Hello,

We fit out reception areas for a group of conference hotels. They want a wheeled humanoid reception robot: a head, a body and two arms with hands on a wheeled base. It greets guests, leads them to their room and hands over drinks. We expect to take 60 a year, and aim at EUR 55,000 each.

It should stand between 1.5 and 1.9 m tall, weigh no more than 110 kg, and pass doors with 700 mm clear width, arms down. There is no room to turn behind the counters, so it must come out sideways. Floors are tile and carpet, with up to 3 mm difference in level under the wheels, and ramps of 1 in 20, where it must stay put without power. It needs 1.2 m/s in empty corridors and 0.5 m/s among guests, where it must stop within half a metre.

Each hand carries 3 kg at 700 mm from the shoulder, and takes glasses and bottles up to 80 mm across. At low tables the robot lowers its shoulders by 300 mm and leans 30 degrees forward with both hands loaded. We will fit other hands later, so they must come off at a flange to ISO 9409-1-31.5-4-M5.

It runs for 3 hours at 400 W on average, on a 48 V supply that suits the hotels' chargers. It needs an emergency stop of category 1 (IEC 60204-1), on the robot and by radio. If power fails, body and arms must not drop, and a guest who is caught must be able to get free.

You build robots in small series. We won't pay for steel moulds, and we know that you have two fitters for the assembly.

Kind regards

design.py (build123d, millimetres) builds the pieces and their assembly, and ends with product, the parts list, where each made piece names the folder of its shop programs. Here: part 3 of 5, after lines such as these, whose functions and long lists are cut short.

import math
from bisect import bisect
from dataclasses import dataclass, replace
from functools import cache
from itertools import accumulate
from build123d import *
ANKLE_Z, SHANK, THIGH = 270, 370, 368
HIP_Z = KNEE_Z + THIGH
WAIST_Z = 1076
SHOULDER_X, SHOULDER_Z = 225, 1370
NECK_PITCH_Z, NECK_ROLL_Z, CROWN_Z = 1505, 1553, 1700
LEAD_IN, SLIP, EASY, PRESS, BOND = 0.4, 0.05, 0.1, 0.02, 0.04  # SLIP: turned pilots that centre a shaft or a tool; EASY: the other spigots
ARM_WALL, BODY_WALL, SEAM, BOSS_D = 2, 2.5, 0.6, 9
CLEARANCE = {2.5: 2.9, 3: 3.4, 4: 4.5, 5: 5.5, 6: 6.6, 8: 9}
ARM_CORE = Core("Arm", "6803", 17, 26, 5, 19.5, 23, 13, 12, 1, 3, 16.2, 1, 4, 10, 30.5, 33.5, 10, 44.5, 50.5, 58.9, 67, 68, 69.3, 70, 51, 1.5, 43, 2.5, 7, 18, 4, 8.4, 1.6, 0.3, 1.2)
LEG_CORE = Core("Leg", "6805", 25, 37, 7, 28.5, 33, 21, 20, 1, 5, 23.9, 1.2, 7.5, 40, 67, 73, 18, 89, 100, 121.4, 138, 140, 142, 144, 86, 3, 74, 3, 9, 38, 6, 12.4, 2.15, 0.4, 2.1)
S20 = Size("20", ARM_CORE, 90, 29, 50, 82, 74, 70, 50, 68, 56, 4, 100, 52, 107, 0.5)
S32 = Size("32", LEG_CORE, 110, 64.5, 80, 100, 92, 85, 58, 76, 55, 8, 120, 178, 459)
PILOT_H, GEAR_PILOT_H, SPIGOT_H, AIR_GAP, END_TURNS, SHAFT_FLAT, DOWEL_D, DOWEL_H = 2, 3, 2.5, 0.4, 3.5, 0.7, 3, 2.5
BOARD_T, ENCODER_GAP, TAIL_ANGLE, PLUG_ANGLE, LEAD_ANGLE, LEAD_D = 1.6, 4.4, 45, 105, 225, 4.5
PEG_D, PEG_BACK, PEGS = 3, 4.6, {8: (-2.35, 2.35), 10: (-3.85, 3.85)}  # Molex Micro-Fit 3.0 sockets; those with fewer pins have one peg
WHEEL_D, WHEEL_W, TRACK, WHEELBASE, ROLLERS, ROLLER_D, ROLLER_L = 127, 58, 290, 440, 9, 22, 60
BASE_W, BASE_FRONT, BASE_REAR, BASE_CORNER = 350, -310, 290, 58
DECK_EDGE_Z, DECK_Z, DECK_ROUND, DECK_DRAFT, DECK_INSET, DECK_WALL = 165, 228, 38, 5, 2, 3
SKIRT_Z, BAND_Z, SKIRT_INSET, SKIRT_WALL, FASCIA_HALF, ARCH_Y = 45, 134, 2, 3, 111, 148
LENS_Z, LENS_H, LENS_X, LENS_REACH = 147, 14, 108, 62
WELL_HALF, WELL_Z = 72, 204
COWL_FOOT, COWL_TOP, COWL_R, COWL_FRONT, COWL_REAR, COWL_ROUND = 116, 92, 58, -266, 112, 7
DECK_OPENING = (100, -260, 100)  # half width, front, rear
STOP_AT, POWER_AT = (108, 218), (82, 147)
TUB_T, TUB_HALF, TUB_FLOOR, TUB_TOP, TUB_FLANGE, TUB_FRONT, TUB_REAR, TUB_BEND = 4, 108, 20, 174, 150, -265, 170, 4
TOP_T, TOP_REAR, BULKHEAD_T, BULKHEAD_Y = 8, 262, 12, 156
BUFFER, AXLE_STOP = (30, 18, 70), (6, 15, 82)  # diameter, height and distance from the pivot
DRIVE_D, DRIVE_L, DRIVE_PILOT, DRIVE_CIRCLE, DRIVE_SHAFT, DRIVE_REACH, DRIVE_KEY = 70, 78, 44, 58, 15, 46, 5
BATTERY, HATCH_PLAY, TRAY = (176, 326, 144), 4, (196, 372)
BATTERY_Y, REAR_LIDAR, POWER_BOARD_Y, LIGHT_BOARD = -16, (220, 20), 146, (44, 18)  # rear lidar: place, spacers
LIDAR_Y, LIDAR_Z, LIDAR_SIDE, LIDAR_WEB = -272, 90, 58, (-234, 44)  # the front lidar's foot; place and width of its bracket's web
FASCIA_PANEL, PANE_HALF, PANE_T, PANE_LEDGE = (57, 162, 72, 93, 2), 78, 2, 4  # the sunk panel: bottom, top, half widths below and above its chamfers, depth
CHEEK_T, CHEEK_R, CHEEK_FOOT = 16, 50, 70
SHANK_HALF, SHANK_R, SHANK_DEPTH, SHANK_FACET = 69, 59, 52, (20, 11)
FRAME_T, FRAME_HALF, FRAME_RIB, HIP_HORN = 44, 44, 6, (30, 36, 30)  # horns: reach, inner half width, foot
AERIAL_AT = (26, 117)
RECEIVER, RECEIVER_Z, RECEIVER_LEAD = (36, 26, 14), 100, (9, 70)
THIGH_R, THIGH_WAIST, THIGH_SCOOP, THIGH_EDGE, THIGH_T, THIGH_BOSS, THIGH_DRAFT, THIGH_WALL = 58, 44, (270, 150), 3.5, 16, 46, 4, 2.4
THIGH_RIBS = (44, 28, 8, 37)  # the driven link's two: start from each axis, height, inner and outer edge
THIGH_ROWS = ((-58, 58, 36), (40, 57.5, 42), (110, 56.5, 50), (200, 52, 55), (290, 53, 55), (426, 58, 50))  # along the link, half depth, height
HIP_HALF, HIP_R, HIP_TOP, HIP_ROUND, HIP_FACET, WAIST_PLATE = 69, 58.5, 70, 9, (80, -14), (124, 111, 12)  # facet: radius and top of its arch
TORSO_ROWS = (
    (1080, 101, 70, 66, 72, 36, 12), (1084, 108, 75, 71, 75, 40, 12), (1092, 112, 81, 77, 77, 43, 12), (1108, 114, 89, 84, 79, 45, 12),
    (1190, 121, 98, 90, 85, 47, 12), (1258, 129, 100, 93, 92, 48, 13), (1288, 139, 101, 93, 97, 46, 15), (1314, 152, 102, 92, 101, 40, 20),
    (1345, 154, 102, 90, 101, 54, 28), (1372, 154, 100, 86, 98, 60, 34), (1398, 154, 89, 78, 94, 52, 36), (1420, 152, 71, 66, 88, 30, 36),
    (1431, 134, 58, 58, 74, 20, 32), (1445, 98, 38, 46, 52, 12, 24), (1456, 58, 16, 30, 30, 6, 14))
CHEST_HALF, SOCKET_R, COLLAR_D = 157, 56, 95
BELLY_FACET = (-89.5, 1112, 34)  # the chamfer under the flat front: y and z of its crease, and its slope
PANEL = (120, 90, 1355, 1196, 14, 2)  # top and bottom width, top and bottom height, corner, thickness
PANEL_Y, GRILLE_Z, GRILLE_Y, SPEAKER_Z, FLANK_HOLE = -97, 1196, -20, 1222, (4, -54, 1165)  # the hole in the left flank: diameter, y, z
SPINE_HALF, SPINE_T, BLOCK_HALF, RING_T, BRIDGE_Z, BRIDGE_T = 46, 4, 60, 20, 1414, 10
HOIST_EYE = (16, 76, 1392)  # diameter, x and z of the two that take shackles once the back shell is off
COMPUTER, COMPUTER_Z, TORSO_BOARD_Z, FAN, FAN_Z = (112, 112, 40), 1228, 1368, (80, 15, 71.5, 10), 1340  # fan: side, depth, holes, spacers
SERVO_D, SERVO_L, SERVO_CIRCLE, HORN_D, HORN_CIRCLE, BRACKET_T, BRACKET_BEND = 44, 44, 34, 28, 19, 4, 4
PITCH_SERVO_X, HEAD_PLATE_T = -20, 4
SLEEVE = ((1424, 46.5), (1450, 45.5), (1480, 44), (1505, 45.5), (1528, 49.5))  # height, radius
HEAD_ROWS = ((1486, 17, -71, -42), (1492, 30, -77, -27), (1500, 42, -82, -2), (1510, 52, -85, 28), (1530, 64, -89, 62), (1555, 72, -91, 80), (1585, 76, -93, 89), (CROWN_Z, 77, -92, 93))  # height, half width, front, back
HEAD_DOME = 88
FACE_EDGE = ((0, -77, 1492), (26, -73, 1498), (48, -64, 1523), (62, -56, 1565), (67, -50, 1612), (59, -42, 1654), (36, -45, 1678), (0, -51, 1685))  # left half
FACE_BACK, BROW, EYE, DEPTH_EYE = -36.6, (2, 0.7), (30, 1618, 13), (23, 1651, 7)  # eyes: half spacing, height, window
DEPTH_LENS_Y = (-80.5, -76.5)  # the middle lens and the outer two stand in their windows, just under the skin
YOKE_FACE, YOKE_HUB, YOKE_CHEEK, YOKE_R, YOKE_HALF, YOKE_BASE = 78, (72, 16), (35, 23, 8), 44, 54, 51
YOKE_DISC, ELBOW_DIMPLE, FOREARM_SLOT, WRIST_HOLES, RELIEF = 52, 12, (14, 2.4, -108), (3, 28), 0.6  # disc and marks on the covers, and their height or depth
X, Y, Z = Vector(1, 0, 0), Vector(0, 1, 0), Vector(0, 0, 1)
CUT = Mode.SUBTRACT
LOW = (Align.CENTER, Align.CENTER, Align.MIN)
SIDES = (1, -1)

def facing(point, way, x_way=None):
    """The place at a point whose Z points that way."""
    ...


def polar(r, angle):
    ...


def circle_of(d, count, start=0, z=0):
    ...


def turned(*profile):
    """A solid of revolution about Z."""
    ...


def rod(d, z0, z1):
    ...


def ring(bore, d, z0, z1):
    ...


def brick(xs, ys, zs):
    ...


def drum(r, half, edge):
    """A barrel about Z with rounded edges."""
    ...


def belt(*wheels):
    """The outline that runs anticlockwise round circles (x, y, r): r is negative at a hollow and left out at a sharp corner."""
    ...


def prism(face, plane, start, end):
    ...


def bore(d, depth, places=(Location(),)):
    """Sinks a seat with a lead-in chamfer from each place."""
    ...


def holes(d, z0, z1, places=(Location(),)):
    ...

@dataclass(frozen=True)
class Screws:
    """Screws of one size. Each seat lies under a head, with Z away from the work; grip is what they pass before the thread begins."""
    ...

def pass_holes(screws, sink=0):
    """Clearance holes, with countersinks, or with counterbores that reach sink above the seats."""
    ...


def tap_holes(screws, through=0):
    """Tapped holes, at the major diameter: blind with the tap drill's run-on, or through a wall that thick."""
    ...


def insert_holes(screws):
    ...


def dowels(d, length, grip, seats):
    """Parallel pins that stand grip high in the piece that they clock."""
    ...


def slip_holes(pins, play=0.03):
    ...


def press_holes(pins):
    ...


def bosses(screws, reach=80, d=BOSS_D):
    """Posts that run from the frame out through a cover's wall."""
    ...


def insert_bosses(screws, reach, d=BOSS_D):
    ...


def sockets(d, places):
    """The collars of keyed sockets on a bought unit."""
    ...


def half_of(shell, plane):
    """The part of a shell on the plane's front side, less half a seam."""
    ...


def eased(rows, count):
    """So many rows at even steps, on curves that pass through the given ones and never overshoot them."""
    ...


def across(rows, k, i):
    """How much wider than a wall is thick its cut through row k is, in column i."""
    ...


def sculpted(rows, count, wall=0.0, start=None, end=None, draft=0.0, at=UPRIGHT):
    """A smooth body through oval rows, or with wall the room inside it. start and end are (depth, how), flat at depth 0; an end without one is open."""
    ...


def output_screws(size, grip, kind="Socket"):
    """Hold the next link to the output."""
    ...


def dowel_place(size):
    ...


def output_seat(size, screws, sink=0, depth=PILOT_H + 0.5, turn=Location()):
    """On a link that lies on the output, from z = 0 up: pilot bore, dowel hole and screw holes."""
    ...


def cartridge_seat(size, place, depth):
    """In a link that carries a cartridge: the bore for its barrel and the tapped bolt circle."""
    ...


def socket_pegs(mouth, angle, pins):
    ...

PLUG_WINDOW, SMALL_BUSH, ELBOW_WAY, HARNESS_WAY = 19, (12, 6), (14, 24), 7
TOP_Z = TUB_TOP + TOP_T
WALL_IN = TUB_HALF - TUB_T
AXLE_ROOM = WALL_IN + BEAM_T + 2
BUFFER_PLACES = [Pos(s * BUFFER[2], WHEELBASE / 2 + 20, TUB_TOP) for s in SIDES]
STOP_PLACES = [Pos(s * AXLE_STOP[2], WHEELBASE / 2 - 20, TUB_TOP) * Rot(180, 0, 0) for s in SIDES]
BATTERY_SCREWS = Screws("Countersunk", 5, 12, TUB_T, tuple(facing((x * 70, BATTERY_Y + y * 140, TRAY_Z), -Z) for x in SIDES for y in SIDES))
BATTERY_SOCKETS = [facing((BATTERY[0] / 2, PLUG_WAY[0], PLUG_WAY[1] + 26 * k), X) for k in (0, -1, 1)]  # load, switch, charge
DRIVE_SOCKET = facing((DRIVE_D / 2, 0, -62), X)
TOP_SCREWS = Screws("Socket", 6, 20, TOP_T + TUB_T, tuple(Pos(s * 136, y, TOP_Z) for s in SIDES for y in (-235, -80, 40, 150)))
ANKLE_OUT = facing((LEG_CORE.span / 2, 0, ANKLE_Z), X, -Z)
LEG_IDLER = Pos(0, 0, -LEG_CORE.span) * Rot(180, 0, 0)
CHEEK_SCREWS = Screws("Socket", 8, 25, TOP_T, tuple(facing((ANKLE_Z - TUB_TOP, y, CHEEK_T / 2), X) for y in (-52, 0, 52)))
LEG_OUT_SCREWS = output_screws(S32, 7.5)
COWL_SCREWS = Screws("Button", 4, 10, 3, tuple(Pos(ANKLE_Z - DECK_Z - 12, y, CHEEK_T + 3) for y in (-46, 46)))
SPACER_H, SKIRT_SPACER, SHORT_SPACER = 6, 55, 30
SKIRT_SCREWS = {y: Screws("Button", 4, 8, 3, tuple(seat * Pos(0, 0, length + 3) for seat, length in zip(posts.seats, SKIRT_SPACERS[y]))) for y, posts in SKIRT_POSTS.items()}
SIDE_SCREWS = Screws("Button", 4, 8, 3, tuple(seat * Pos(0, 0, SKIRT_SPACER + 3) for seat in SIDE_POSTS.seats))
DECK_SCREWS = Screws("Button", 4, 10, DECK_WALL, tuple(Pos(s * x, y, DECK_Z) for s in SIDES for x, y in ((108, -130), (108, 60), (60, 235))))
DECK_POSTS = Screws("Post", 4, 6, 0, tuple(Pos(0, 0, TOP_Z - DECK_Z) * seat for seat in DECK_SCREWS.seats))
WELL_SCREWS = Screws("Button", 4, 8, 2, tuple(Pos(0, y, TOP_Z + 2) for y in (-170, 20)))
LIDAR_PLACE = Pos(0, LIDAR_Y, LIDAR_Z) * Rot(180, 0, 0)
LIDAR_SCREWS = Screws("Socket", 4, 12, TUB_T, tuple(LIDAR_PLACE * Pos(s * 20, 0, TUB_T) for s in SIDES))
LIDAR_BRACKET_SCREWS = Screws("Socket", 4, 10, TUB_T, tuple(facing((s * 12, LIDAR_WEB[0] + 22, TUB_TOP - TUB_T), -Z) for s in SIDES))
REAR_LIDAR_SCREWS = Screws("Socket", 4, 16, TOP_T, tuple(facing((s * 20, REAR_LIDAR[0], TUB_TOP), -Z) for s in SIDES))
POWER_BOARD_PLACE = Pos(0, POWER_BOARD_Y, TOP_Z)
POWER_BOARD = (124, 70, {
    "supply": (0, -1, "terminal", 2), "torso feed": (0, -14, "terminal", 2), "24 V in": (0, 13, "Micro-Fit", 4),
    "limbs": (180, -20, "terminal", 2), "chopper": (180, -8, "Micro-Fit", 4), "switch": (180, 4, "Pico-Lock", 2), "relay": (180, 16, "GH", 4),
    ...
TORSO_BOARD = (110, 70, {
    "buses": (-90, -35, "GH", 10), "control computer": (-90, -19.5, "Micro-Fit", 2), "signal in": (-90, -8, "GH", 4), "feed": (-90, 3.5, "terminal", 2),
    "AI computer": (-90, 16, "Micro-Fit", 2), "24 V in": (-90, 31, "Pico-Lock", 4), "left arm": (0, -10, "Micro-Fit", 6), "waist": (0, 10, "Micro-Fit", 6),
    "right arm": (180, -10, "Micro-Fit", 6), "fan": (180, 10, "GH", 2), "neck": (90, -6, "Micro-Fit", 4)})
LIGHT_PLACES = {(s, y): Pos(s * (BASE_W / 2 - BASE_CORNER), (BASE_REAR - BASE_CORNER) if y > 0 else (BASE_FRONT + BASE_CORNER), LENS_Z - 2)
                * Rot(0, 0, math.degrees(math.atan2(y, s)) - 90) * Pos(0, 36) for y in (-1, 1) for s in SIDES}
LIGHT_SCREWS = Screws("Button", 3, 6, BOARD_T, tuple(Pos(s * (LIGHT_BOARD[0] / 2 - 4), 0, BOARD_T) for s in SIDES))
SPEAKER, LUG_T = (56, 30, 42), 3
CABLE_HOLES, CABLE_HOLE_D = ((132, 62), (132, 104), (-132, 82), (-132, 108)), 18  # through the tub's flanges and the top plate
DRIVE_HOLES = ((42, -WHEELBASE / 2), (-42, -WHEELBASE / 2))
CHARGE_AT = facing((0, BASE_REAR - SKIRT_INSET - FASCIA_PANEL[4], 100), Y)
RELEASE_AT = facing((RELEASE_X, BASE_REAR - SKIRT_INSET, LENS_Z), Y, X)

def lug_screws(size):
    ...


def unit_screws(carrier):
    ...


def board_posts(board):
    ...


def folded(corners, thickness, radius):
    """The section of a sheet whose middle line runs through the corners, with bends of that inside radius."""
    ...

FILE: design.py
def make_top_plate():
    with BuildPart() as plate:
        with BuildSketch(Plane.XY.offset(TUB_TOP)):
            with Locations((0, (TUB_FRONT + TOP_REAR) / 2)):
                RectangleRounded(2 * TUB_FLANGE, TOP_REAR - TUB_FRONT, 20)
            with Locations((-76, -135), (76, -135)):
                RectangleRounded(46, 90, 12, mode=CUT)
            with Locations(*CABLE_HOLES, *DRIVE_HOLES):
                Circle(CABLE_HOLE_D / 2, mode=CUT)
        extrude(amount=TOP_T)
        for screws in (TOP_SCREWS, REAR_LIDAR_SCREWS, CHEEK_SCREWS.at(ANKLE_OUT, ANKLE_OUT * LEG_IDLER)):
            pass_holes(screws)
        for screws in (DECK_POSTS, WELL_SCREWS, LIDAR_BRACKET_SCREWS, board_posts(POWER_BOARD).at(POWER_BOARD_PLACE), *unit_screws("top")):
            tap_holes(screws, TOP_T)
        holes(AXLE_STOP[0], TUB_TOP, TOP_Z, [Pos(place.position.X, place.position.Y) for place in BUFFER_PLACES + STOP_PLACES])
    return plate.part


def cheek_outline(grow=0.0):
    foot = ANKLE_Z - TOP_Z
    return belt((0, 0, CHEEK_R + grow), (foot - 3, -CHEEK_FOOT + 3, 3 + grow), (foot - 3, CHEEK_FOOT - 3, 3 + grow))


def make_ankle_cheek():
    with BuildPart() as cheek:
        with BuildSketch():
            add(cheek_outline())
        extrude(amount=CHEEK_T)
        output_seat(S32, LEG_OUT_SCREWS, CHEEK_T, LEG_CORE.bearing_w)
        holes(LEG_CORE.lip, 0, CHEEK_T)
        tap_holes(CHEEK_SCREWS)
        tap_holes(COWL_SCREWS, CHEEK_T)
    return cheek.part


def make_wheel_drive():
    with BuildPart() as case:
        add(turned((0, -DRIVE_L), (DRIVE_D, -DRIVE_L, 2), (DRIVE_D, 0, 0.5), (DRIVE_PILOT, 0), (DRIVE_PILOT, TUB_T, 0.5), (20.2, TUB_T), (20.2, -20), (0, -20)))
        holes(5, 0, -11, circle_of(DRIVE_CIRCLE, 4, 45))
        sockets(8, [DRIVE_SOCKET])
    return case.part


def wheel_seat():
    return TRACK / 2 - WHEEL_W / 2 - WALL_IN


def make_wheel_drive_shaft():
    with BuildPart() as shaft:
        add(turned((0, -20), (20, -20), (20, wheel_seat()), (DRIVE_SHAFT, wheel_seat()), (DRIVE_SHAFT, DRIVE_REACH - 0.2, 0.5), (0, DRIVE_REACH - 0.2)))
        add(brick((4.5, DRIVE_SHAFT / 2 + 2), (-DRIVE_KEY / 2, DRIVE_KEY / 2), (wheel_seat() + 4, DRIVE_REACH - 4)))  # key 5 x 5, DIN 6885
        holes(6, DRIVE_REACH, DRIVE_REACH - 16)
    return shaft.part


def roller_places(hand):
    return [Rot(0, 0, 180 + 360 * k / ROLLERS) * Pos(WHEEL_D / 2 - ROLLER_D / 2, 0) * Rot(45 * hand, 0, 0) for k in range(ROLLERS)]


def make_wheel_frame(hand):
    half, end = WHEEL_W / 2, ROLLER_L / 2 + 0.3
    face = DRIVE_REACH - wheel_seat() - half
    with BuildPart() as frame:
        add(turned((DRIVE_SHAFT + SLIP, -half, 0.5), (110, -half), (110, 2 - half), (40, 2 - half), (40, half - 2), (110, half - 2), (110, half), (31, half), (31, face), (DRIVE_SHAFT + SLIP, face)))
        add(brick((0, DRIVE_SHAFT / 2 + 2.3), (-DRIVE_KEY / 2 - SLIP, DRIVE_KEY / 2 + SLIP), (-half, face)), mode=CUT)
        tab = belt((0, 0, 6.5), (-15, 8), (-15, -8))
        axle = turned((0, -end - 4), (7, -end - 4), (7, -end - 1), (4, -end - 1), (4, end + 1), (7, end + 1), (7, end + 4), (0, end + 4))
        with Locations(*roller_places(hand)):
            add(axle.fuse(*[prism(tab, Plane.XY, s * end, s * (end + 2)) for s in SIDES]))
    return frame.part


def make_wheel_roller():
    end = ROLLER_L / 2
    with BuildPart() as roller:
        with BuildSketch(Plane.XZ):
            with BuildLine():
                ThreePointArc((7, -end), (ROLLER_D / 2, 0), (7, end))
                Polyline((7, end), (2.05, end), (2.05, -end), (7, -end))
            make_face()
        revolve(axis=Axis.Z)
    return roller.part


def make_battery():
    with BuildPart() as pack:
        with Locations((0, BATTERY_Y, TUB_FLOOR)):
            Box(*BATTERY, align=LOW)
        fillet(pack.edges().filter_by(Axis.Y), 5)
        sockets(12, BATTERY_SOCKETS)
        holes(5, -TUB_T, -TUB_T - 11, BATTERY_SCREWS.seats)
    return pack.part


def make_lidar():
    with BuildPart() as lidar:
        Box(LIDAR_SIDE, LIDAR_SIDE, 22, align=(Align.CENTER, Align.CENTER, Align.MAX))
        fillet(lidar.edges().filter_by(Axis.Z), 8)
        add(turned((0, -22), (52, -22), (48, -52, 6), (0, -52)))
        holes(4, 0, -10, [Pos(s * 20, 0) for s in SIDES])
        sockets(8, [Location()])
    return lidar.part


def lidar_line():
    y, low, high = LIDAR_WEB[0], LIDAR_Z - TUB_T / 2, TUB_TOP - TUB_T / 2
    return [(LIDAR_Y - 18, low), (y, low), (y, high), (y + 34, high)]


def make_lidar_bracket():
    """Stands the front lidar upright behind its pane, from where it sees 45 degrees up and 65 to each side: a table top comes into view at 0.6 m."""
    (front, _), *_, (rear, _) = lidar_line()
    foot, web, step = LIDAR_SIDE / 2, LIDAR_WEB[1] / 2, LIDAR_Y + 15
    half = [(foot - 5, front + 5, 5), (foot, step), (web, step + foot - web), (web - 5, rear - 5, 5)]
    with BuildPart() as bracket:
        with BuildSketch(Plane.YZ):
            add(folded(lidar_line(), TUB_T, TUB_BEND))
        extrude(amount=foot, both=True)
        with BuildSketch():
            add(belt(*half, *[(-x, *rest) for x, *rest in half[::-1]]))
        extrude(amount=TOP_Z, mode=Mode.INTERSECT)
        holes(14, 0, TUB_T, [LIDAR_PLACE])  # for the plug
        pass_holes(LIDAR_SCREWS)
        pass_holes(LIDAR_BRACKET_SCREWS)
    return bracket.part


def make_hex_spacer(d, height):
    with BuildPart() as spacer:
        with BuildSketch():
            RegularPolygon((d + 2.5) / 2 + (d - 3) / 4, 6, major_radius=False)
        extrude(amount=height)
        add(rod(d, 0, -6))
        holes(d, height, height - min(height - 0.6, 10))
    return spacer.part


def socket_mouth(board, name):
    """Direction and mouth of a socket on a distribution board."""
    angle, along, *_ = board[2][name]
    x, y = (round(v) for v in polar(1, angle))
    return angle, (x * board[0] / 2 + abs(y) * along, y * board[1] / 2 + abs(x) * along)


def make_distribution_board(board):
    with BuildPart() as blank:
        with BuildSketch():
            RectangleRounded(*board[:2], 3)
            with Locations(*board_posts(board).seats):
                Circle(1.6, mode=CUT)
            for name, (_, _, kind, pins) in board[2].items():
                if kind == "Micro-Fit":
                    angle, mouth = socket_mouth(board, name)
                    with Locations(*socket_pegs(mouth, angle, pins)):
                        Circle(PEG_D / 2, mode=CUT)
        extrude(amount=BOARD_T)
    return blank.part


def make_light_board():
    with BuildPart() as board:
        with BuildSketch():
            RectangleRounded(*LIGHT_BOARD, 2)
            with Locations(*[(seat.position.X, 0) for seat in LIGHT_SCREWS.seats]):
                Circle(1.6, mode=CUT)
        extrude(amount=BOARD_T)
    return board.part


def make_panel_device(thread, bezel, proud, depth):
    """A button or socket that a nut holds in a panel; the panel's face is z = 0."""
    with BuildPart() as device:
        add(turned((0, proud), (bezel, proud, 1), (bezel, 0), (thread, 0), (thread, -12), (thread - 2, -12), (thread - 2, -depth), (0, -depth)))
    return device.part


def make_stop_cap():
    with BuildPart() as cap:
        add(turned((0, 9), (16, 9), (16, 13), (30, 14), (30, 20, 2), (0, 22)))
    return cap.part


def make_panel_nut(thread):
    with BuildPart() as nut:
        with BuildSketch():
            RegularPolygon(thread / 2 + 1.5, 6, major_radius=False)
            Circle(thread / 2, mode=CUT)
        extrude(amount=-4)
    return nut.part


def base_outline(inset=0.0):
    x = BASE_W / 2 - BASE_CORNER
    return belt(*[(s * x, y, BASE_CORNER - inset) for s, y in ((-1, BASE_FRONT + BASE_CORNER), (1, BASE_FRONT + BASE_CORNER), (1, BASE_REAR - BASE_CORNER), (-1, BASE_REAR - BASE_CORNER))])


def deck_body(wall, below=0.0):
    with BuildPart() as body:
        with BuildSketch(Plane.XY.offset(DECK_EDGE_Z - below)):
            add(base_outline(DECK_INSET + wall / math.cos(math.radians(DECK_DRAFT)) - below * math.tan(math.radians(DECK_DRAFT))))
        extrude(amount=DECK_Z - DECK_EDGE_Z + below - wall, taper=DECK_DRAFT)
        fillet(body.edges().group_by(Axis.Z)[-1], DECK_ROUND - wall)
    return body.part


def make_deck_cover():
    half, front, rear = DECK_OPENING
    with BuildPart() as deck:
        add(deck_body(0))
        add(deck_body(DECK_WALL, 1), mode=CUT)
        with BuildSketch(Plane.XY.offset(DECK_Z - 10)):
            add(belt((-half + 30, front + 30, 30), (half - 30, front + 30, 30), (half - 8, rear - 8, 8), (-half + 8, rear - 8, 8)))
        extrude(amount=20, mode=CUT)
        pass_holes(DECK_SCREWS)
        holes(22.5, DECK_Z - 10, DECK_Z, [Pos(*STOP_AT)])
        holes(54, DECK_Z - 10, DECK_Z, [Pos(0, REAR_LIDAR[0])])
    return deck.part


def lens_zone(grow):
    """Where the lens of the front left corner lies."""
    with BuildPart() as zone:
        with BuildSketch(Plane.XZ.offset(-BASE_FRONT - LENS_REACH - grow)):
            with Locations((LENS_X + 50, LENS_Z)):
                RectangleRounded(100 + 2 * grow, LENS_H + 2 * grow, 4 + grow)
        extrude(amount=100)
    return zone.part


CORNER_PLACES = {(1, -1): Location(), (-1, -1): Pos(0, 0, 2 * LENS_Z) * Rot(0, 180, 0), (-1, 1): Pos(0, BASE_FRONT + BASE_REAR) * Rot(0, 0, 180),
                 (1, 1): Pos(0, BASE_FRONT + BASE_REAR, 2 * LENS_Z) * Rot(180, 0, 0)}


def make_corner_lens():
    with BuildPart() as lens:
        add(prism(base_outline(SKIRT_INSET - 1.5), Plane.XY, BAND_Z, DECK_EDGE_Z))
        add(prism(base_outline(SKIRT_INSET + SKIRT_WALL - 1.5), Plane.XY, BAND_Z, DECK_EDGE_Z), mode=CUT)
        add(lens_zone(0), mode=Mode.INTERSECT)
    return lens.part


def skirt_bosses(screws):
    for k, seat in enumerate(screws.seats):
        add(bosses(screws.only(k), BASE_W / 2 - SKIRT_INSET - 1 - abs(seat.position.X), 14))
    pass_holes(screws, SKIRT_SPACER)


def fascia_outline(half, top, inset=0.0):
    """The sunk panel with its chamfered lower corners, as far as it reaches to that width and height."""
    low, _, foot, *_ = FASCIA_PANEL
    side = [(foot - 3, low + 6, 6 - inset), (half - 6, low + 3 + half - foot, 6 - inset), (half - 6, top - 6, 6 - inset)]
    return belt(*side, *[(-x, z, r) for x, z, r in side[::-1]])


def pane_faces():
    """On Plane.XZ: the floor of the sunk panel, and the pane's back."""
    floor = -BASE_FRONT - SKIRT_INSET - FASCIA_PANEL[4]
    return floor, floor - PANE_T


def make_lidar_pane():
    """Black to the eye, and clear to the lidar's infrared."""
    with BuildPart() as pane:
        with BuildSketch(Plane.XZ.offset(pane_faces()[1])):
            add(fascia_outline(PANE_HALF, FASCIA_PANEL[1]))
        extrude(amount=PANE_T)
    return pane.part


def make_side_panel():
    """The hatch between the wheels, over fuses, contactor and converter."""
    with BuildPart() as panel:
        with BuildSketch(Plane.YZ.offset(BASE_W / 2 - SKIRT_INSET)):
            with Locations((0, (SKIRT_Z + BAND_Z - SEAM) / 2)):
                RectangleRounded(2 * ARCH_Y, BAND_Z - SEAM - SKIRT_Z, 3)
        extrude(amount=-SKIRT_WALL)
        skirt_bosses(SIDE_SCREWS)
    return panel.part


def make_skirt(end):
    """The front (-1) or rear (1) half: the light band and the fascia between the wheels. It slides off over the wheels."""
    top, tip = DECK_EDGE_Z - SEAM, (BASE_REAR - SKIRT_INSET if end > 0 else -BASE_FRONT - SKIRT_INSET)
    side, lights = BASE_W / 2 - SKIRT_INSET, LIGHT_SCREWS.at(LIGHT_PLACES[1, end], LIGHT_PLACES[-1, end])

    def fascia(wall):
        x, y = FASCIA_HALF - 32, tip - 32
        return prism(belt((-x, -y, 32 - wall), (x, -y, 32 - wall), (x, y, 32 - wall), (-x, y, 32 - wall)), Plane.XY, SKIRT_Z - wall, BAND_Z + wall + 1)
    with BuildPart() as skirt:
        add(prism(base_outline(SKIRT_INSET), Plane.XY, BAND_Z, top))
        add(fascia(0) & brick((-side, side), (end * (tip - 22), end * tip), (SKIRT_Z, BAND_Z)))
        add(brick((-200, 200), (end * SEAM / 2, -end * 400), (0, top)), mode=CUT)
        add(prism(base_outline(SKIRT_INSET + SKIRT_WALL), Plane.XY, BAND_Z + SKIRT_WALL, top), mode=CUT)
        add(fascia(SKIRT_WALL), mode=CUT)
        add(brick((-side + SKIRT_WALL, side - SKIRT_WALL), (0, end * ARCH_Y), (0, top)), mode=CUT)
        add(brick((-AXLE_ROOM, AXLE_ROOM), (0, end * (tip - 22)), (0, top)), mode=CUT)
        _, high, _, wide, deep = FASCIA_PANEL
        high, sunk = (high, deep + PANE_T) if end < 0 else (BAND_Z - 12, deep)
        add(fascia(1) & brick((-wide, wide), (end * (tip - sunk - SKIRT_WALL), end * tip), (SKIRT_Z, BAND_Z)))  # backs the panel
        if end < 0:
            add(brick((-wide - 3, wide + 3), (sunk + SKIRT_WALL - tip, 1 - tip), (BAND_Z, top)))
        add(prism(fascia_outline(wide, high), Plane.XZ, -end * (tip - deep), -end * (tip + 1)), mode=CUT)
        skirt_bosses(SKIRT_SCREWS[end])
        add([CORNER_PLACES[s, end] * lens_zone(0.15) for s in SIDES], mode=CUT)
        add(insert_bosses(lights, 9))
        insert_holes(lights)
        if end > 0:
            holes(22.5, 5, -8, [CHARGE_AT])
            holes(16.5, 5, -8, [facing((side, *POWER_AT), X), RELEASE_AT])
        else:  # the pane's rebate, and the lidar's window behind it
            add(prism(fascia_outline(PANE_HALF, high, -0.2), Plane.XZ, pane_faces()[1], tip + 1), mode=CUT)
            add(prism(fascia_outline(PANE_HALF, high, PANE_LEDGE), Plane.XZ, tip - 10, tip), mode=CUT)
    return skirt.part


def make_ankle_cowl(side):
    """The hump over an ankle cheek."""
    def body(wall):
        low, slope = DECK_Z - 30, (COWL_FOOT - COWL_TOP) / (ANKLE_Z + COWL_R - DECK_Z)
        x = COWL_FOOT - wall + 30 * slope
        with BuildPart() as part:
            with BuildSketch(Plane.YZ):
                add(belt((COWL_FRONT, low), (COWL_REAR - wall, low), (COWL_REAR - 16, DECK_Z + 6, 16 - wall), (0, ANKLE_Z, COWL_R - wall), (COWL_FRONT, DECK_Z + 7.5 - 1.1 * wall)))
            extrude(amount=x + 5)
            add(prism(belt((WELL_HALF + wall, low), (x, low), (x - 140 * slope, low + 140), (WELL_HALF + wall, low + 140)), Plane.XZ, -300, 300), mode=Mode.INTERSECT)
            fillet([e for e in part.faces().sort_by(Axis.X)[-1].edges() if e.center().Y > COWL_FRONT + 1 and e.center().Z > low + 1], COWL_ROUND - wall)
            add(prism(belt((0, COWL_FRONT + wall), (COWL_FOOT - 30, COWL_FRONT + 32, 32 - wall), (x, COWL_REAR + 20), (0, COWL_REAR + 20)), Plane.XY, DECK_Z + 0.2 - wall, 400), mode=Mode.INTERSECT)
        return part.part
    screws = COWL_SCREWS.at(ANKLE_OUT)
    with BuildPart() as room:
        add(body(BODY_WALL))
        add(bosses(screws, 40, 13), mode=CUT)
    with BuildPart() as cowl:
        add(body(0))
        add(room.part, mode=CUT)
        add(ANKLE_OUT * prism(cheek_outline(0.5), Plane.XY, -1, CHEEK_T - 1), mode=CUT)
        pass_holes(screws, 40)
        if side < 0:
            mirror(about=Plane.YZ, mode=Mode.REPLACE)
    return cowl.part


def make_ankle_well():
    """The trough into which the shank leans."""
    half, (_, front, rear) = WELL_HALF - 0.3, DECK_OPENING

    def trough(wall):
        near, far = front + 0.4 + wall, rear - 0.4 - wall
        return prism(belt((near, DECK_Z + wall), (near, DECK_Z - 6 + wall), (-150, WELL_Z + 57.5, 60 - wall), (50, WELL_Z + 37.5, 40 - wall), (far, DECK_Z - 6 + wall), (far, DECK_Z + wall)),
                     Plane.YZ, -half + 0.8 * wall, half - 0.8 * wall)
    with BuildPart() as well:
        add(trough(0))
        add([seat * rod(14, -WELL_SCREWS.grip, WELL_Z - TOP_Z) for seat in WELL_SCREWS.seats])
        add([trough(BODY_WALL), ANKLE_OUT * rod(2 * SHANK_R + 3, 1, -LEG_CORE.span - 1)], mode=CUT)
        pass_holes(WELL_SCREWS, 40)
    return well.part


# ---------------------------------------------------------------- leg
# The shank lies round the ankle axis, the thigh pieces along X from the knee's output, the hip round its axis.

LEG_SPAN = LEG_CORE.span / 2
ANKLE_JOINT = facing((LEG_SPAN, 0, 0), X, Z)
KNEE_JOINT = facing((LEG_SPAN, 0, SHANK), X, -Z)
HIP_JOINT = facing((LEG_SPAN, 0, 0), X, Z)
FRAME_X = LEG_SPAN - LEG_CORE.mount - FRAME_T / 2
SHANK_SCREWS = Screws("Button", 3, 8, 2, tuple(facing((FRAME_X + s * (FRAME_T / 2 + 2), y * (FRAME_HALF - 4), z), X * s) for y in SIDES for s in SIDES for z in (80, SHANK - 80)))

CAP_SCREWS = Screws("Button", 3, 8, 2, tuple(Rot(-20, 0, 0) * Pos(FRAME_X + s * 15, 0, S32.flange / 2 + 2) for s in SIDES))
CAP_PLACES = (Pos(0, 0, SHANK), Rot(180, 0, 0))
AERIAL_SCREW = Screws("Post", 4, 6, 0, (facing((SHANK_HALF, *AERIAL_AT), X),))
RECEIVER_PLACE = facing((FRAME_X + FRAME_RIB / 2, 0, RECEIVER_Z), X, Y)
RECEIVER_PORT = facing((FRAME_X + FRAME_RIB / 2, *RECEIVER_LEAD), X)
THIGH_PLACES = {s: facing((s * LEG_SPAN, 0, 0), X * s, Z) for s in SIDES}
WAIST_PLACE, TRUNK_WAY, TRUNK_ANGLE = facing((0, 0, WAIST_Z - HIP_Z), -Z, -X), 11, 14
WAIST_TURN = Rot(0, 0, TRUNK_ANGLE + 30)  # the cable way runs between two screws
WAIST_SCREWS = output_screws(S20, 5)
HIP_RING_TOP = WAIST_Z - HIP_Z - WAIST_PLATE[2]
WAIST_PLATE_SCREWS = Screws("Socket", 4, 16, WAIST_PLATE[2] - 4.2, tuple(Pos(x * (HIP_HORN[0] - 7), y * 49, WAIST_Z - HIP_Z - 4.2) for x in SIDES for y in SIDES))
HIP_COVER_SCREWS = Screws("Button", 3, 10, 4, tuple(facing((s * (WAIST_PLATE[0] / 2 + 4), y * 38, HIP_RING_TOP + 6), X * s) for y in SIDES for s in SIDES))


def make_shank_frame():
    r = S32.flange / 2
    with BuildPart() as frame:
        with BuildSketch(Plane.YZ.offset(FRAME_X)):
            x = FRAME_HALF + 30
            add(belt((0, 0, r), (x, 45, -30), (x, SHANK - 45, -30), (0, SHANK, r), (-x, SHANK - 45, -30), (-x, 45, -30)))
        extrude(amount=FRAME_T / 2, both=True)
        bay = (SHANK - 2 * r - 10 - 2 * FRAME_RIB) / 3
        for s in SIDES:
            with BuildSketch(Plane.YZ.offset(FRAME_X + s * FRAME_RIB / 2)):
                with Locations(*[(0, SHANK / 2 + k * (bay + FRAME_RIB)) for k in (-1, 0, 1)]):
                    RectangleRounded(2 * (FRAME_HALF - 8), bay, 10)
            extrude(amount=s * FRAME_T, mode=CUT)
        for place in (ANKLE_JOINT, KNEE_JOINT):
            cartridge_seat(S32, place, FRAME_T)
        tap_holes(SHANK_SCREWS)
        tap_holes(CAP_SCREWS.at(*CAP_PLACES), 10)
        tap_holes(lug_screws(RECEIVER).at(RECEIVER_PLACE), FRAME_RIB)
        holes(SMALL_BUSH[0], 0, -FRAME_RIB, [RECEIVER_PORT])
    return frame.part


def shank_body(wall):
    (fx, fy), x, y = SHANK_FACET, SHANK_HALF - 0.6 - wall, SHANK_DEPTH - wall
    corners = [(a * p, b * q, 8 - wall) for a, b in ((1, -1), (1, 1), (-1, 1), (-1, -1))
               for p, q in ((x + wall - fx - 3, y + wall - 8), (x + wall - 8, y + wall - fy - 4))[::-a * b]]
    barrel = Rot(0, 90, 0) * drum(SHANK_R - wall, SHANK_HALF - wall, 4 - wall)
    return [prism(belt(*corners), Plane.XY, 0, SHANK), barrel, Pos(0, 0, SHANK) * barrel]


@cache
def shank_shell():
    caps = CAP_SCREWS.at(*CAP_PLACES)
    with BuildPart() as room:
        add(shank_body(BODY_WALL))
        add(bosses(SHANK_SCREWS, d=11) + bosses(caps) + insert_bosses(AERIAL_SCREW, 9, 12), mode=CUT)
    with BuildPart() as shell:
        add(shank_body(0))
        add(room.part, mode=CUT)
        holes(S32.barrel + 2, 10, -160, [ANKLE_JOINT, KNEE_JOINT])
        pass_holes(SHANK_SCREWS, 70)
        for x, y, z in (seat.position for seat in SHANK_SCREWS.seats):  # the wells run out through the facets
            s = 1 if x > FRAME_X else -1
            add(brick((s * (SHANK_HALF - 8), s * SHANK_HALF), (y, 1.4 * y), (z - 2.6, z + 2.6)), mode=CUT)
        pass_holes(caps, 10)
        insert_holes(AERIAL_SCREW)
    return shell.part


def make_shank_cover(rear):
    """Drawn lying along x, as it goes on the printer's bed."""
    with BuildPart() as cover:
        add(half_of(shank_shell(), Plane((0, 0, 0), z_dir=Y if rear else -Y)), rotation=(0, 90, 0))
        add(brick((SEAM / 2, SHANK - SEAM / 2), (-90, 90), (-90, 90)), mode=Mode.INTERSECT)
    return cover.part


def make_barrel_cap():
    return half_of(Pos(0, 0, -SHANK) * shank_shell(), Plane.XY)


def make_aerial():
    with BuildPart() as aerial:
        add(turned((0, -6), (4, -6, 0.4), (4, 0), (9, 0), (9, 12), (17, 14), (17, 40), (15, 42), (15, 70, 2), (0, 70)))
    return aerial.part


def thigh_outline(inset, end=THIGH_R, lug=()):
    x, r = THIGH_SCOOP
    flank = [*lug, (x, THIGH_WAIST + r, -r - inset)]
    return belt((0, 0, end - inset), *[(a, -b, c) for a, b, c in flank], (THIGH, 0, end - inset), *flank[::-1])


def thigh_flank():
    """Two points on the scooped flank, each with its outward direction: on the straight, and at the waist."""
    x, r = THIGH_SCOOP
    angle = math.atan2(THIGH_WAIST + r, x) + math.acos((THIGH_R + 2 + r) / math.hypot(x, THIGH_WAIST + r))
    out = Vector(math.cos(angle), math.sin(angle))
    return (out * (THIGH_R + 2) + Vector(out.Y, -out.X) * 130, out), (Vector(x, THIGH_WAIST), Y)


def thigh_cover_screws(side):
    lean, up = math.radians(THIGH_DRAFT), 10
    seats = [(p - out * (up - THIGH_EDGE) * math.tan(lean) + Z * up, out * math.cos(lean) + Z * math.sin(lean)) for p, out in thigh_flank()]
    return Screws("Countersunk", 3, 10, THIGH_WALL, tuple(facing((p.X, -side * p.Y, p.Z), (n.X, -side * n.Y, n.Z)) for p, n in seats))


def make_thigh_link(side):
    """The left link takes the outputs of knee and hip, and is solid and ribbed against twist; the right one runs on their lids."""
    inset = THIGH_WALL + (THIGH_T - THIGH_EDGE) * math.tan(math.radians(THIGH_DRAFT)) + 0.1
    point, out = thigh_flank()[0]
    lug = point - out * (inset + 40)
    ends = (Location(), Pos(THIGH, 0))
    with BuildPart() as link:
        with BuildSketch():
            add(thigh_outline(0))
        extrude(amount=THIGH_EDGE)
        with BuildSketch():
            add(thigh_outline(inset, THIGH_BOSS + inset, [(lug.X, lug.Y, 40)]))
        extrude(amount=THIGH_T)
        if side > 0:
            start, high, inner, outer = THIGH_RIBS
            with BuildSketch():  # the cables lie between the ribs
                with Locations(*[(THIGH / 2, s * (inner + outer) / 2) for s in SIDES]):
                    RectangleRounded(THIGH - 2 * start, outer - inner, 10)
            extrude(amount=high)
            bore(LEG_CORE.seat, PILOT_H + 0.5, [end * Rot(180, 0, 0) for end in ends])
            holes(DOWEL_D + 0.1, 0, DOWEL_H + 0.5, [end * dowel_place(S32) for end in ends])
            pass_holes(LEG_OUT_SCREWS.at(*ends), THIGH_T)
        else:
            with BuildSketch(Plane.XY.offset(THIGH_EDGE + 0.5)):
                with Locations(*[(THIGH / 2 + k * 90, 0) for k in (-1, 0, 1)]):
                    RectangleRounded(84, 54, 10)
            extrude(amount=THIGH_T, mode=CUT)
            with Locations(*ends):
                add(rod(LEG_CORE.bearing_d + 8, -1.5, 0))
            bore(LEG_CORE.seat, THIGH_T, [end * Pos(0, 0, THIGH_T) for end in ends])
        holes(LEG_CORE.lip, -2, THIGH_T, ends)
        tap_holes(thigh_cover_screws(side))
    return link.part


def thigh_draft(wall, low, high):
    slope = math.tan(math.radians(THIGH_DRAFT))
    return Solid.make_loft([(Pos(0, 0, THIGH_EDGE + up) * thigh_outline(wall + up * slope, THIGH_R + 2)).outer_wire() for up in (low, high)], True)


def thigh_body(wall, below=0.0):
    rows = [(x, -w, w, THIGH_EDGE - 1 - high, THIGH_EDGE - 1 + high, 2.7, THIGH_EDGE - 1) for x, w, high in THIGH_ROWS]
    with BuildPart() as body:
        add(sculpted(rows, 34, wall, (THIGH_R, "barrel"), (THIGH_R, "barrel"), THIGH_DRAFT, Plane.XY))
        add(thigh_draft(wall, 0.2 - below, 60), mode=Mode.INTERSECT)
    return body.part


def make_thigh_cover(side):
    with BuildPart() as cover:
        add(thigh_body(0))
        add(thigh_body(THIGH_WALL, 0.6), mode=CUT)
        with Locations(*thigh_cover_screws(side).seats):
            add(turned((0, 1), (8.8, 1), (CLEARANCE[3], -1.7), (CLEARANCE[3], -THIGH_WALL - 1), (0, -THIGH_WALL - 1)), mode=CUT)  # countersinks
    return cover.part


def make_hip_ring():
    r, (reach, inner, foot) = S32.flange / 2, HIP_HORN
    with BuildPart() as body:
        with BuildSketch(Plane.YZ.offset(reach)):
            add(belt((0, 0, r), (r - 2, HIP_RING_TOP - 2, 2), (-r + 2, HIP_RING_TOP - 2, 2)))
        extrude(amount=FRAME_X - FRAME_T / 2 - reach)
        with BuildSketch(Plane.YZ.offset(reach)):  # two horns are left, which reach over the reducer under the waist plate's far side
            Circle(r + 0.6)
            Rectangle(2 * inner, 4 * r)
            Rectangle(4 * r, 2 * foot)
        extrude(amount=FRAME_X + FRAME_T / 2 - reach, mode=CUT)
        with BuildSketch(Plane.YZ.offset(FRAME_X)):  # cable way
            with Locations((0, HIP_RING_TOP + 7.5)):
                SlotOverall(54, 21)
        extrude(amount=FRAME_T / 2, both=True, mode=CUT)
        cartridge_seat(S32, HIP_JOINT, FRAME_T)
        tap_holes(WAIST_PLATE_SCREWS)
    return body.part


def make_waist_plate():
    long, wide, thick = WAIST_PLATE
    into = WAIST_PLACE.inverse()
    with BuildPart() as plate:
        with BuildSketch():
            RectangleRounded(long, wide, 10)
        extrude(amount=thick)
        output_seat(S20, WAIST_SCREWS, thick, turn=WAIST_TURN)
        holes(ARM_CORE.lip, 0, thick)
        add(Rot(0, 0, TRUNK_ANGLE) * brick((0, long), (-TRUNK_WAY / 2, TRUNK_WAY / 2), (thick - 8, thick)), mode=CUT)  # cable way
        pass_holes(WAIST_PLATE_SCREWS.at(into), 6)
        tap_holes(HIP_COVER_SCREWS.at(into))
    return plate.part


def make_hip_cover():
    def body(wall):
        r = HIP_R - wall
        with BuildPart() as part:
            with BuildSketch(Plane.YZ):
                add(belt((0, 0, r), (r, HIP_TOP + wall), (-r, HIP_TOP + wall)))
            extrude(amount=HIP_HALF - wall, both=True)
            fillet([e for e in part.edges() if abs(e.center().X) > 1 and e.center().Z < HIP_TOP - 1], HIP_ROUND - wall)
        return part.part
    screws = HIP_COVER_SCREWS.only(0, 1)
    with BuildPart() as room:
        add(body(BODY_WALL))
        add(bosses(screws), mode=CUT)
    with BuildPart() as cover:
        add(half_of(body(0), Plane((0, 0, 0), z_dir=Y)))
        add(room.part, mode=CUT)
        holes(S32.barrel + 2, 10, -160, [HIP_JOINT])
        arch = facing((0, 0, HIP_FACET[1] - HIP_FACET[0]), Y) * rod(2 * HIP_FACET[0], -1, HIP_R + 1) & brick((HIP_ROUND - HIP_HALF + 2, HIP_HALF - HIP_ROUND - 2), (-1, 60), (-60, 0))
        add(arch - Rot(0, 90, 0) * rod(2 * (HIP_R - RELIEF), -HIP_HALF, HIP_HALF), mode=CUT)
        pass_holes(screws, 10)
    return cover.part


# ---------------------------------------------------------------- torso, neck and head
# The shells keep their heights above the floor.

WAIST_JOINT = facing((0, 0, WAIST_Z), -Z, X)
BLOCK_Z = WAIST_Z + ARM_CORE.mount
SHOULDER_JOINTS = {s: facing((s * (SHOULDER_X - YOKE_FACE), 0, SHOULDER_Z), X * s, -Z) for s in SIDES}
RING_X = SHOULDER_X - YOKE_FACE - ARM_CORE.mount - RING_T / 2
SPINE_OUT = SPINE_HALF + SPINE_T
SERVO_Z = BRIDGE_Z + BRIDGE_T


def spine_screws(d, length, points, y):
    return Screws("Socket", d, length, SPINE_T, tuple(facing((s * x, y * SPINE_OUT, z), Y * y) for s in SIDES for x, z in points))


BLOCK_SCREWS = {y: spine_screws(5, 16, [(x, BLOCK_Z + RING_T / 2) for x in (38, 52)], y) for y in SIDES}
RING_SCREWS = {y: spine_screws(5, 12, [(RING_X, SHOULDER_Z + z) for z in (-18, 18)], y) for y in SIDES}
RING_DOWELS = {y: dowels(4, 12, SPINE_T, (facing((RING_X, y * SPINE_OUT, SHOULDER_Z + s * 29), Y * y) for s in SIDES)) for y in SIDES}  # of the left shoulder
BRIDGE_SCREWS = {y: spine_screws(4, 12, [(26, BRIDGE_Z + BRIDGE_T / 2)], y) for y in SIDES}
COMPUTER_SCREWS = {y: spine_screws(4, 10, [(45, COMPUTER_Z + z) for z in (-45, 45)], y) for y in SIDES}
CHEST_SCREWS = Screws("Socket", 4, 12, SPINE_T, tuple(facing((s * x, -SPINE_HALF, z), Y) for s in SIDES for x, z in ((74, 1160), (86, 1300))))
BACK_SCREWS = Screws("Button", 4, 8, 3, tuple(facing((s * x, SPINE_OUT + 3, z), Y) for s in SIDES for x, z in ((72, 1185), (72, 1340))))
SPEAKER_PLACES = [facing((s * 80, -SPINE_HALF, SPEAKER_Z), Y, Z) for s in SIDES]
TORSO_BOARD_PLACE = facing((0, SPINE_HALF, TORSO_BOARD_Z), -Y, X)
FAN_PLACE = facing((0, SPINE_OUT, FAN_Z), Y, X)
FAN_POSTS = Screws("Post", 4, 6, 0, tuple(Pos(x * FAN[2] / 2, y * FAN[2] / 2) for x in SIDES for y in SIDES))
FAN_SCREWS = Screws("Button", 4, 20, FAN[1], tuple(Pos(0, 0, FAN[3] + FAN[1]) * seat for seat in FAN_POSTS.seats))
FAN_SOCKET = facing((-FAN[0] / 2, -20, FAN[3] + FAN[1] / 2), -X)
PANEL_PLACE = facing((0, PANEL_Y - 0.5, (PANEL[2] + PANEL[3]) / 2), -Y, X) * Rot(1.1, 0, 0)
DISPLAY = (78, 120, 5)
COMPUTER_PLACES = {y: facing((0, y * SPINE_HALF, COMPUTER_Z), -Y * y, X * y) for y in SIDES}
COMPUTER_SOCKETS = {y: [facing((14 * (k - (count - 1) / 2), COMPUTER[1] / 2, 11), Y) for k in range(count)] for y, count in ((-1, 7), (1, 5))}
SERVO_SOCKETS = [facing((0, SERVO_D / 2, z), Y) for z in (-33, -19)]
SERVO_PLACES = {"yaw": Pos(0, 0, SERVO_Z + SERVO_L), "pitch": facing((PITCH_SERVO_X + SERVO_L, 0, NECK_PITCH_Z), X, Z), "roll": facing((0, -SERVO_L / 2, NECK_ROLL_Z), -Y, Z)}
SLEEVE_SCREWS = Screws("Button", 3, 8, 3, tuple(Pos(s * 53, 0, SERVO_Z + 3) for s in SIDES))
PLATE_BACK = -SERVO_L / 2
FACE_SCREWS = Screws("Socket", 3, 10, HEAD_PLATE_T, tuple(facing((s * 40, PLATE_BACK, 1582), Y) for s in SIDES))
RIM_SCREWS = Screws("Socket", 3, 10, HEAD_PLATE_T, tuple(facing((s * 61, PLATE_BACK, 1602), Y) for s in SIDES))
SKULL_SCREWS = Screws("Button", 3, 6, 2, tuple(facing((s * 44, PLATE_BACK + 2, 1632), Y) for s in SIDES))
EYES_SCREWS = Screws("Socket", 3, 10, HEAD_PLATE_T, tuple(facing((s * 24, PLATE_BACK, 1635), Y) for s in SIDES))


def servo_screws(grip):
    return Screws("Button", 3, 8 if grip < 5 else 16, grip, tuple(p * Rot(180, 0, 0) for p in circle_of(SERVO_CIRCLE, 4, 45, -SERVO_L - grip)))


def horn_screws(grip):
    return Screws("Button", 3, 8, grip, circle_of(HORN_CIRCLE, 3, 0, grip))


def make_waist_block():
    into = Pos(0, 0, -BLOCK_Z)
    with BuildPart() as block:
        with BuildSketch():
            RectangleRounded(2 * BLOCK_HALF, 2 * SPINE_HALF, 3)
        extrude(amount=RING_T)
        cartridge_seat(S20, into * WAIST_JOINT, RING_T)
        for screws in BLOCK_SCREWS.values():
            tap_holes(screws.at(into))
    return block.part


def make_shoulder_mount():
    into = SHOULDER_JOINTS[1].inverse()
    with BuildPart() as mount:
        with BuildSketch(Plane.XY.offset(-ARM_CORE.mount)):
            RectangleRounded(2 * SPINE_HALF - 2, 2 * SPINE_HALF, 12)
        extrude(amount=-RING_T)
        cartridge_seat(S20, Location(), RING_T)
        for y in SIDES:
            tap_holes(RING_SCREWS[y].only(0, 1).at(into), 18)
            press_holes(RING_DOWELS[y].at(into))
    return mount.part


def make_spine_plate(y):
    """The front (-1) or rear (1) plate of the torso's frame."""
    edge = [(BLOCK_HALF - 2, BLOCK_Z + 4, 4), (78, 1160, 12), (108, 1262, -12), (RING_X + 2, SHOULDER_Z - 32, 8), (RING_X + 2, SHOULDER_Z + 30, 8), (32, SERVO_Z - 4, 4)]
    with BuildPart() as plate:
        with BuildSketch(Plane.XZ.offset(-y * SPINE_HALF)):
            add(belt(*edge, *[(-x, z, r) for x, z, r in edge[::-1]]))
            with Locations((0, COMPUTER_Z)):
                RectangleRounded(66, 100, 12, mode=CUT)
            with Locations((0, 1152), *[(0, 1392)] * (y < 0)):
                SlotOverall(76, 24, mode=CUT)
        extrude(amount=-y * SPINE_T)
        for screws in (BLOCK_SCREWS, RING_SCREWS, BRIDGE_SCREWS, COMPUTER_SCREWS):
            pass_holes(screws[y])
        slip_holes(RING_DOWELS[y].at(Location(), Pos(-2 * RING_X, 0)), EASY)
        if y < 0:
            pass_holes(CHEST_SCREWS)
            tap_holes(lug_screws(SPEAKER).at(*SPEAKER_PLACES), SPINE_T)
        else:
            holes(12, 2 * SPINE_HALF, 2 * SPINE_HALF + SPINE_T, CHEST_SCREWS.seats)  # for the driver
            holes(HOIST_EYE[0], SPINE_HALF, SPINE_OUT, [facing((s * HOIST_EYE[1], 0, HOIST_EYE[2]), Y) for s in SIDES])
            tap_holes(BACK_SCREWS, SPINE_T)
            tap_holes(board_posts(TORSO_BOARD).at(TORSO_BOARD_PLACE), SPINE_T)
            tap_holes(FAN_POSTS.at(FAN_PLACE), SPINE_T)
    return plate.part


def make_neck_bridge():
    into = Pos(0, 0, -BRIDGE_Z)
    with BuildPart() as bridge:
        with BuildSketch():
            add(belt((33, -SPINE_HALF + 3, 3), (52, 0, 8), (33, SPINE_HALF - 3, 3), (-33, SPINE_HALF - 3, 3), (-52, 0, 8), (-33, -SPINE_HALF + 3, 3)))
            with Locations((0, 35)):
                SlotOverall(36, 14, mode=CUT)  # cable way
        extrude(amount=BRIDGE_T)
        pass_holes(servo_screws(BRIDGE_T).at(into * SERVO_PLACES["yaw"]))
        tap_holes(SLEEVE_SCREWS.at(into), BRIDGE_T)
        for screws in BRIDGE_SCREWS.values():
            tap_holes(screws.at(into))
    return bridge.part


def make_computer(y):
    wide, high, deep = COMPUTER
    with BuildPart() as computer:
        Box(wide, high, deep, align=LOW)
        fillet(computer.edges().filter_by(Axis.Z), 6)
        holes(56, 0, 3)  # fan inlet
        sockets(6, COMPUTER_SOCKETS[y])
        holes(4, 0, 8, [Pos(x * 45, y * 45) for x in SIDES for y in SIDES])
    return computer.part


def make_fan():
    """It draws from the gap under it and blows toward +Z."""
    side, deep, _, up = FAN
    with BuildPart() as fan:
        with BuildSketch(Plane.XY.offset(up)):
            RectangleRounded(side, side, 4)
            Circle(side / 2 - 2, mode=CUT)
            Circle(side / 5)
            with PolarLocations(side / 3, 7):  # the blades
                Rectangle(side / 3, 1.5)
        extrude(amount=deep)
        sockets(3, [FAN_SOCKET])
        pass_holes(FAN_SCREWS)
    return fan.part


def torso_section(z, w, front, back, flat, flank, soft):
    half = [Vector(flat, -front, z), Vector(w, -flank, z), Vector(w, flank, z), Vector(flat, back, z)]
    corners = half + [Vector(-p.X, p.Y, z) for p in half[::-1]]
    turns = []
    for k, p in enumerate(corners):
        ends = [p + (q - p).normalized() * min(soft, 0.46 * (q - p).length) for q in (corners[k - 1], corners[(k + 1) % 8])]
        turns.append((ends[0], p, ends[1]))
    return Wire([edge for k, turn in enumerate(turns) for edge in (Edge.make_bezier(*turn), Edge.make_line(turn[2], turns[(k + 1) % 8][0]))])


def torso_body(wall):
    rows = [(r[0], *(r[i] - wall * across(TORSO_ROWS, k, i) for i in (1, 2, 3)), r[4] - 0.4 * wall * across(TORSO_ROWS, k, 1), r[5] - 0.4 * wall, r[6]) for k, r in enumerate(TORSO_ROWS)]
    rows[0], rows[-1] = (rows[0][0] + wall, *rows[0][1:]), (rows[-1][0] - wall / 3, *rows[-1][1:])
    with BuildPart() as body:
        add(Solid.make_loft([torso_section(*row) for row in eased(rows, 26)]))
        add(Pos(0, 0, SHOULDER_Z) * Rot(0, 90, 0) * drum(SOCKET_R - wall, CHEST_HALF + 0.5 - wall, 3.5 - wall))
        add(Pos(0, *BELLY_FACET[:2]) * Rot(BELLY_FACET[2], 0, 0) * brick((-CHEST_HALF, CHEST_HALF), (wall, -40), (-60, 20)), mode=CUT)
    return body.part


def panel_outline(grow):
    top, low, z1, z0, r, _ = PANEL
    up = (z1 - z0) / 2 - r
    return belt((-low / 2 + r, -up, r + grow), (low / 2 - r, -up, r + grow), (top / 2 - r, up, r + grow), (-top / 2 + r, up, r + grow))


@cache
def torso_shell():
    with BuildPart() as room:
        add(torso_body(BODY_WALL))
        add([*insert_bosses(CHEST_SCREWS, 70, 11), *bosses(BACK_SCREWS, d=13), PANEL_PLACE * prism(panel_outline(3), Plane.XY, -3, 10)], mode=CUT)
        add(FAN_PLACE * ring(FAN[0] - 3, FAN[0] + 2, FAN[3] + FAN[1] + 0.6, 60), mode=CUT)  # the fan's duct
    with BuildPart() as shell:
        add(torso_body(0))
        add(room.part, mode=CUT)
        add([rod(COLLAR_D, 1415, 1470), rod(S20.flange + 4, WAIST_Z, WAIST_Z + 12), *(place * rod(2 * YOKE_BASE + 3, -8, 20) for place in SHOULDER_JOINTS.values())], mode=CUT)
    return shell.part


def make_chest_shell():
    with BuildPart() as shell:
        add(half_of(torso_shell(), Plane((0, 0, 0), z_dir=-Y)))
        add(PANEL_PLACE * prism(panel_outline(0.3), Plane.XY, 0, 10), mode=CUT)
        add(PANEL_PLACE * brick(*[(-v / 2 - 1, v / 2 + 1) for v in DISPLAY[:2]], (-5, 1)), mode=CUT)
        insert_holes(CHEST_SCREWS)
        slots = [belt((GRILLE_Y - half, GRILLE_Z + 7 * k, 1.5), (GRILLE_Y + half, GRILLE_Z + 7 * k, 1.5)) for k, half in zip(range(-3, 4), (4, 9, 12, 13, 12, 9, 4))]
        add([prism(slot, Plane.YZ, s * 110, s * 140) for slot in slots for s in SIDES], mode=CUT)  # loudspeaker grilles
        holes(FLANK_HOLE[0], 90, 130, [facing((0, *FLANK_HOLE[1:]), X)])
    return shell.part


def make_back_shell():
    with BuildPart() as shell:
        add(half_of(torso_shell(), Plane((0, 0, 0), z_dir=Y)))
        pass_holes(BACK_SCREWS, 70)
        inlets = [belt((-42, z, 2.5), (42, z, 2.5)) for z in range(COMPUTER_Z - 36, COMPUTER_Z + 37, 9)]
        outlets = [belt((-x, FAN_Z + z, 2.5), (x, FAN_Z + z, 2.5)) for z in range(-28, 29, 8) for x in [math.floor(math.sqrt((FAN[0] / 2 - 5) ** 2 - z * z))]]
        add([prism(vent, Plane.XZ, -70, -110) for vent in inlets + outlets], mode=CUT)  # air in and out
    return shell.part


def make_chest_panel():
    """Half-mirrored: the display shines through it."""
    with BuildPart() as panel:
        with BuildSketch():
            add(panel_outline(0))
        extrude(amount=PANEL[5])
    return panel.part


def make_display():
    with BuildPart() as display:
        Box(*DISPLAY, align=(Align.CENTER, Align.CENTER, Align.MAX))
    return display.part


def make_neck_servo():
    with BuildPart() as case:
        add(turned((0, -SERVO_L), (SERVO_D, -SERVO_L, 1), (SERVO_D, -3, 1), (HORN_D + 0.2, -3), (HORN_D + 0.2, -9), (0, -9)))
        holes(3, -SERVO_L, -SERVO_L + 8, circle_of(SERVO_CIRCLE, 4, 45))
        sockets(5, SERVO_SOCKETS)
    return case.part


def make_neck_servo_output():
    with BuildPart() as horn:
        add(turned((0, -9), (HORN_D, -9), (HORN_D, 0, 0.3), (8, 0), (8, 2, LEAD_IN), (0, 2)))
        holes(3, 0, -7, circle_of(HORN_CIRCLE, 3))
    return horn.part


def horn_holes(place, grip):
    holes(8.3, 0, grip, [place])
    pass_holes(horn_screws(grip).at(place))


def yaw_line():
    x = PITCH_SERVO_X - BRACKET_T / 2
    return [(16, BRACKET_T / 2), (x, BRACKET_T / 2), (x, NECK_PITCH_Z - SERVO_Z - SERVO_L + SERVO_D / 2)]


def make_yaw_bracket():
    r, t, into = SERVO_D / 2 - 1, BRACKET_T, SERVO_PLACES["yaw"].inverse()
    up = NECK_PITCH_Z - SERVO_Z - SERVO_L
    with BuildPart() as bracket:
        with BuildSketch(Plane.XZ):
            add(folded(yaw_line(), t, BRACKET_BEND))
        extrude(amount=r, both=True)
        with BuildSketch(Plane.YZ):
            add(belt((-r, -1), (r, -1), (0, up, r)))
        extrude(amount=40, both=True, mode=Mode.INTERSECT)
        horn_holes(Location(), t)
        pass_holes(servo_screws(t).at(into * SERVO_PLACES["pitch"]))
    return bracket.part


def pitch_line():
    x, y = PITCH_SERVO_X + SERVO_L + BRACKET_T / 2, (SERVO_L + BRACKET_T) / 2
    return [(x, -15), (x, y), (-SERVO_D / 2 + 3, y)]


def make_pitch_bracket():
    r, t, into = SERVO_D / 2 - 1, BRACKET_T, Pos(0, 0, -NECK_PITCH_Z)
    x, up = PITCH_SERVO_X + SERVO_L, NECK_ROLL_Z - NECK_PITCH_Z
    with BuildPart() as bracket:
        with BuildSketch(Plane.XY.offset(up - r)):
            add(folded(pitch_line(), t, BRACKET_BEND))
        extrude(amount=2 * r)
        with BuildSketch(Plane.YZ.offset(x)):
            add(belt((0, 0, 15), (9, up - r), (-15, up - r)))
        extrude(amount=t)
        horn_holes(into * SERVO_PLACES["pitch"], t)
        pass_holes(servo_screws(t).at(into * SERVO_PLACES["roll"]))
    return bracket.part


def make_neck_sleeve():
    with BuildPart() as sleeve:
        with BuildSketch(Plane.XZ):
            with BuildLine():
                outer, inner = (Spline(*[(r - wall, z) for z, r in SLEEVE]) for wall in (0, ARM_WALL))
                Line(outer @ 0, inner @ 0)
                Line(outer @ 1, inner @ 1)
            make_face()
        revolve(axis=Axis.Z)
        for s in SIDES:
            with BuildSketch(Plane.XY.offset(SERVO_Z)):
                with Locations(Rot(0, 0, 90 - 90 * s)):
                    add(belt((44.6, -8), (53, 0, 5), (44.6, 8)))
            extrude(amount=SLEEVE_SCREWS.grip)
        pass_holes(SLEEVE_SCREWS)
    return sleeve.part


def make_head_plate():
    with BuildPart() as plate:
        with BuildSketch(Plane.XZ.offset(-PLATE_BACK)):
            add(belt((0, NECK_ROLL_Z, 16), (42, 1582, 8), (60, 1602, 6), (42, 1652, 6), (-42, 1652, 6), (-60, 1602, 6), (-42, 1582, 8)))
            with Locations((0, 1600)):
                SlotOverall(44, 18, mode=CUT)
            with Locations((0, 1635)):
                Circle(8, mode=CUT)  # for the camera's plug
        extrude(amount=HEAD_PLATE_T)
        horn_holes(SERVO_PLACES["roll"], HEAD_PLATE_T)
        for screws in (FACE_SCREWS, RIM_SCREWS, EYES_SCREWS):
            pass_holes(screws)
        tap_holes(SKULL_SCREWS, HEAD_PLATE_T)
    return plate.part


def lens_places():
    """Each has its x and z, its window, and the diameter and the front of its barrel."""
    (x, z, d), (spread, high, small) = EYE, DEPTH_EYE
    return [(s * x, z, d, d + 1, -79) for s in SIDES] + [(k * spread, high, small, small - 0.6, DEPTH_LENS_Y[abs(k)]) for k in (-1, 0, 1)]


def make_head_camera():
    front = PLATE_BACK - HEAD_PLATE_T
    with BuildPart() as camera:
        add(brick((-39, 39), (front, front - 30), (1609, 1659)))
        fillet(camera.edges().filter_by(Axis.Y), 6)
        for x, z, _, d, y in lens_places():
            add(facing((x, 0, z), Y) * rod(d, front - 30, y))
        holes(3, -HEAD_PLATE_T, -HEAD_PLATE_T - 8, EYES_SCREWS.seats)
    return camera.part


def head_body(wall):
    rows = [(z, -w, w, front, back, 2.2, (front + back) / 2) for z, w, front, back in HEAD_ROWS]
    return sculpted(rows, 24, wall, (0, "flat"), (HEAD_DOME, "dome"))


def fanned(half, apex, way, near, far):
    """The cone from a point in the head through a symmetric edge on its skin, which so is cut square to the wall."""
    rays = [Vector(p) - apex for p in (*half, *[(-x, y, z) for x, y, z in half[-2:0:-1]])]
    return Solid.make_loft([Wire([Edge.make_spline([apex + ray * (reach / ray.dot(way)) for ray in rays], periodic=True)]) for reach in (near, far)], True)


def face_zone(grow):
    apex = Vector(0, -5, CROWN_Z - 105)
    return Pos(0, grow) * fanned(FACE_EDGE, apex, -Y, apex.Y - FACE_BACK, 95)
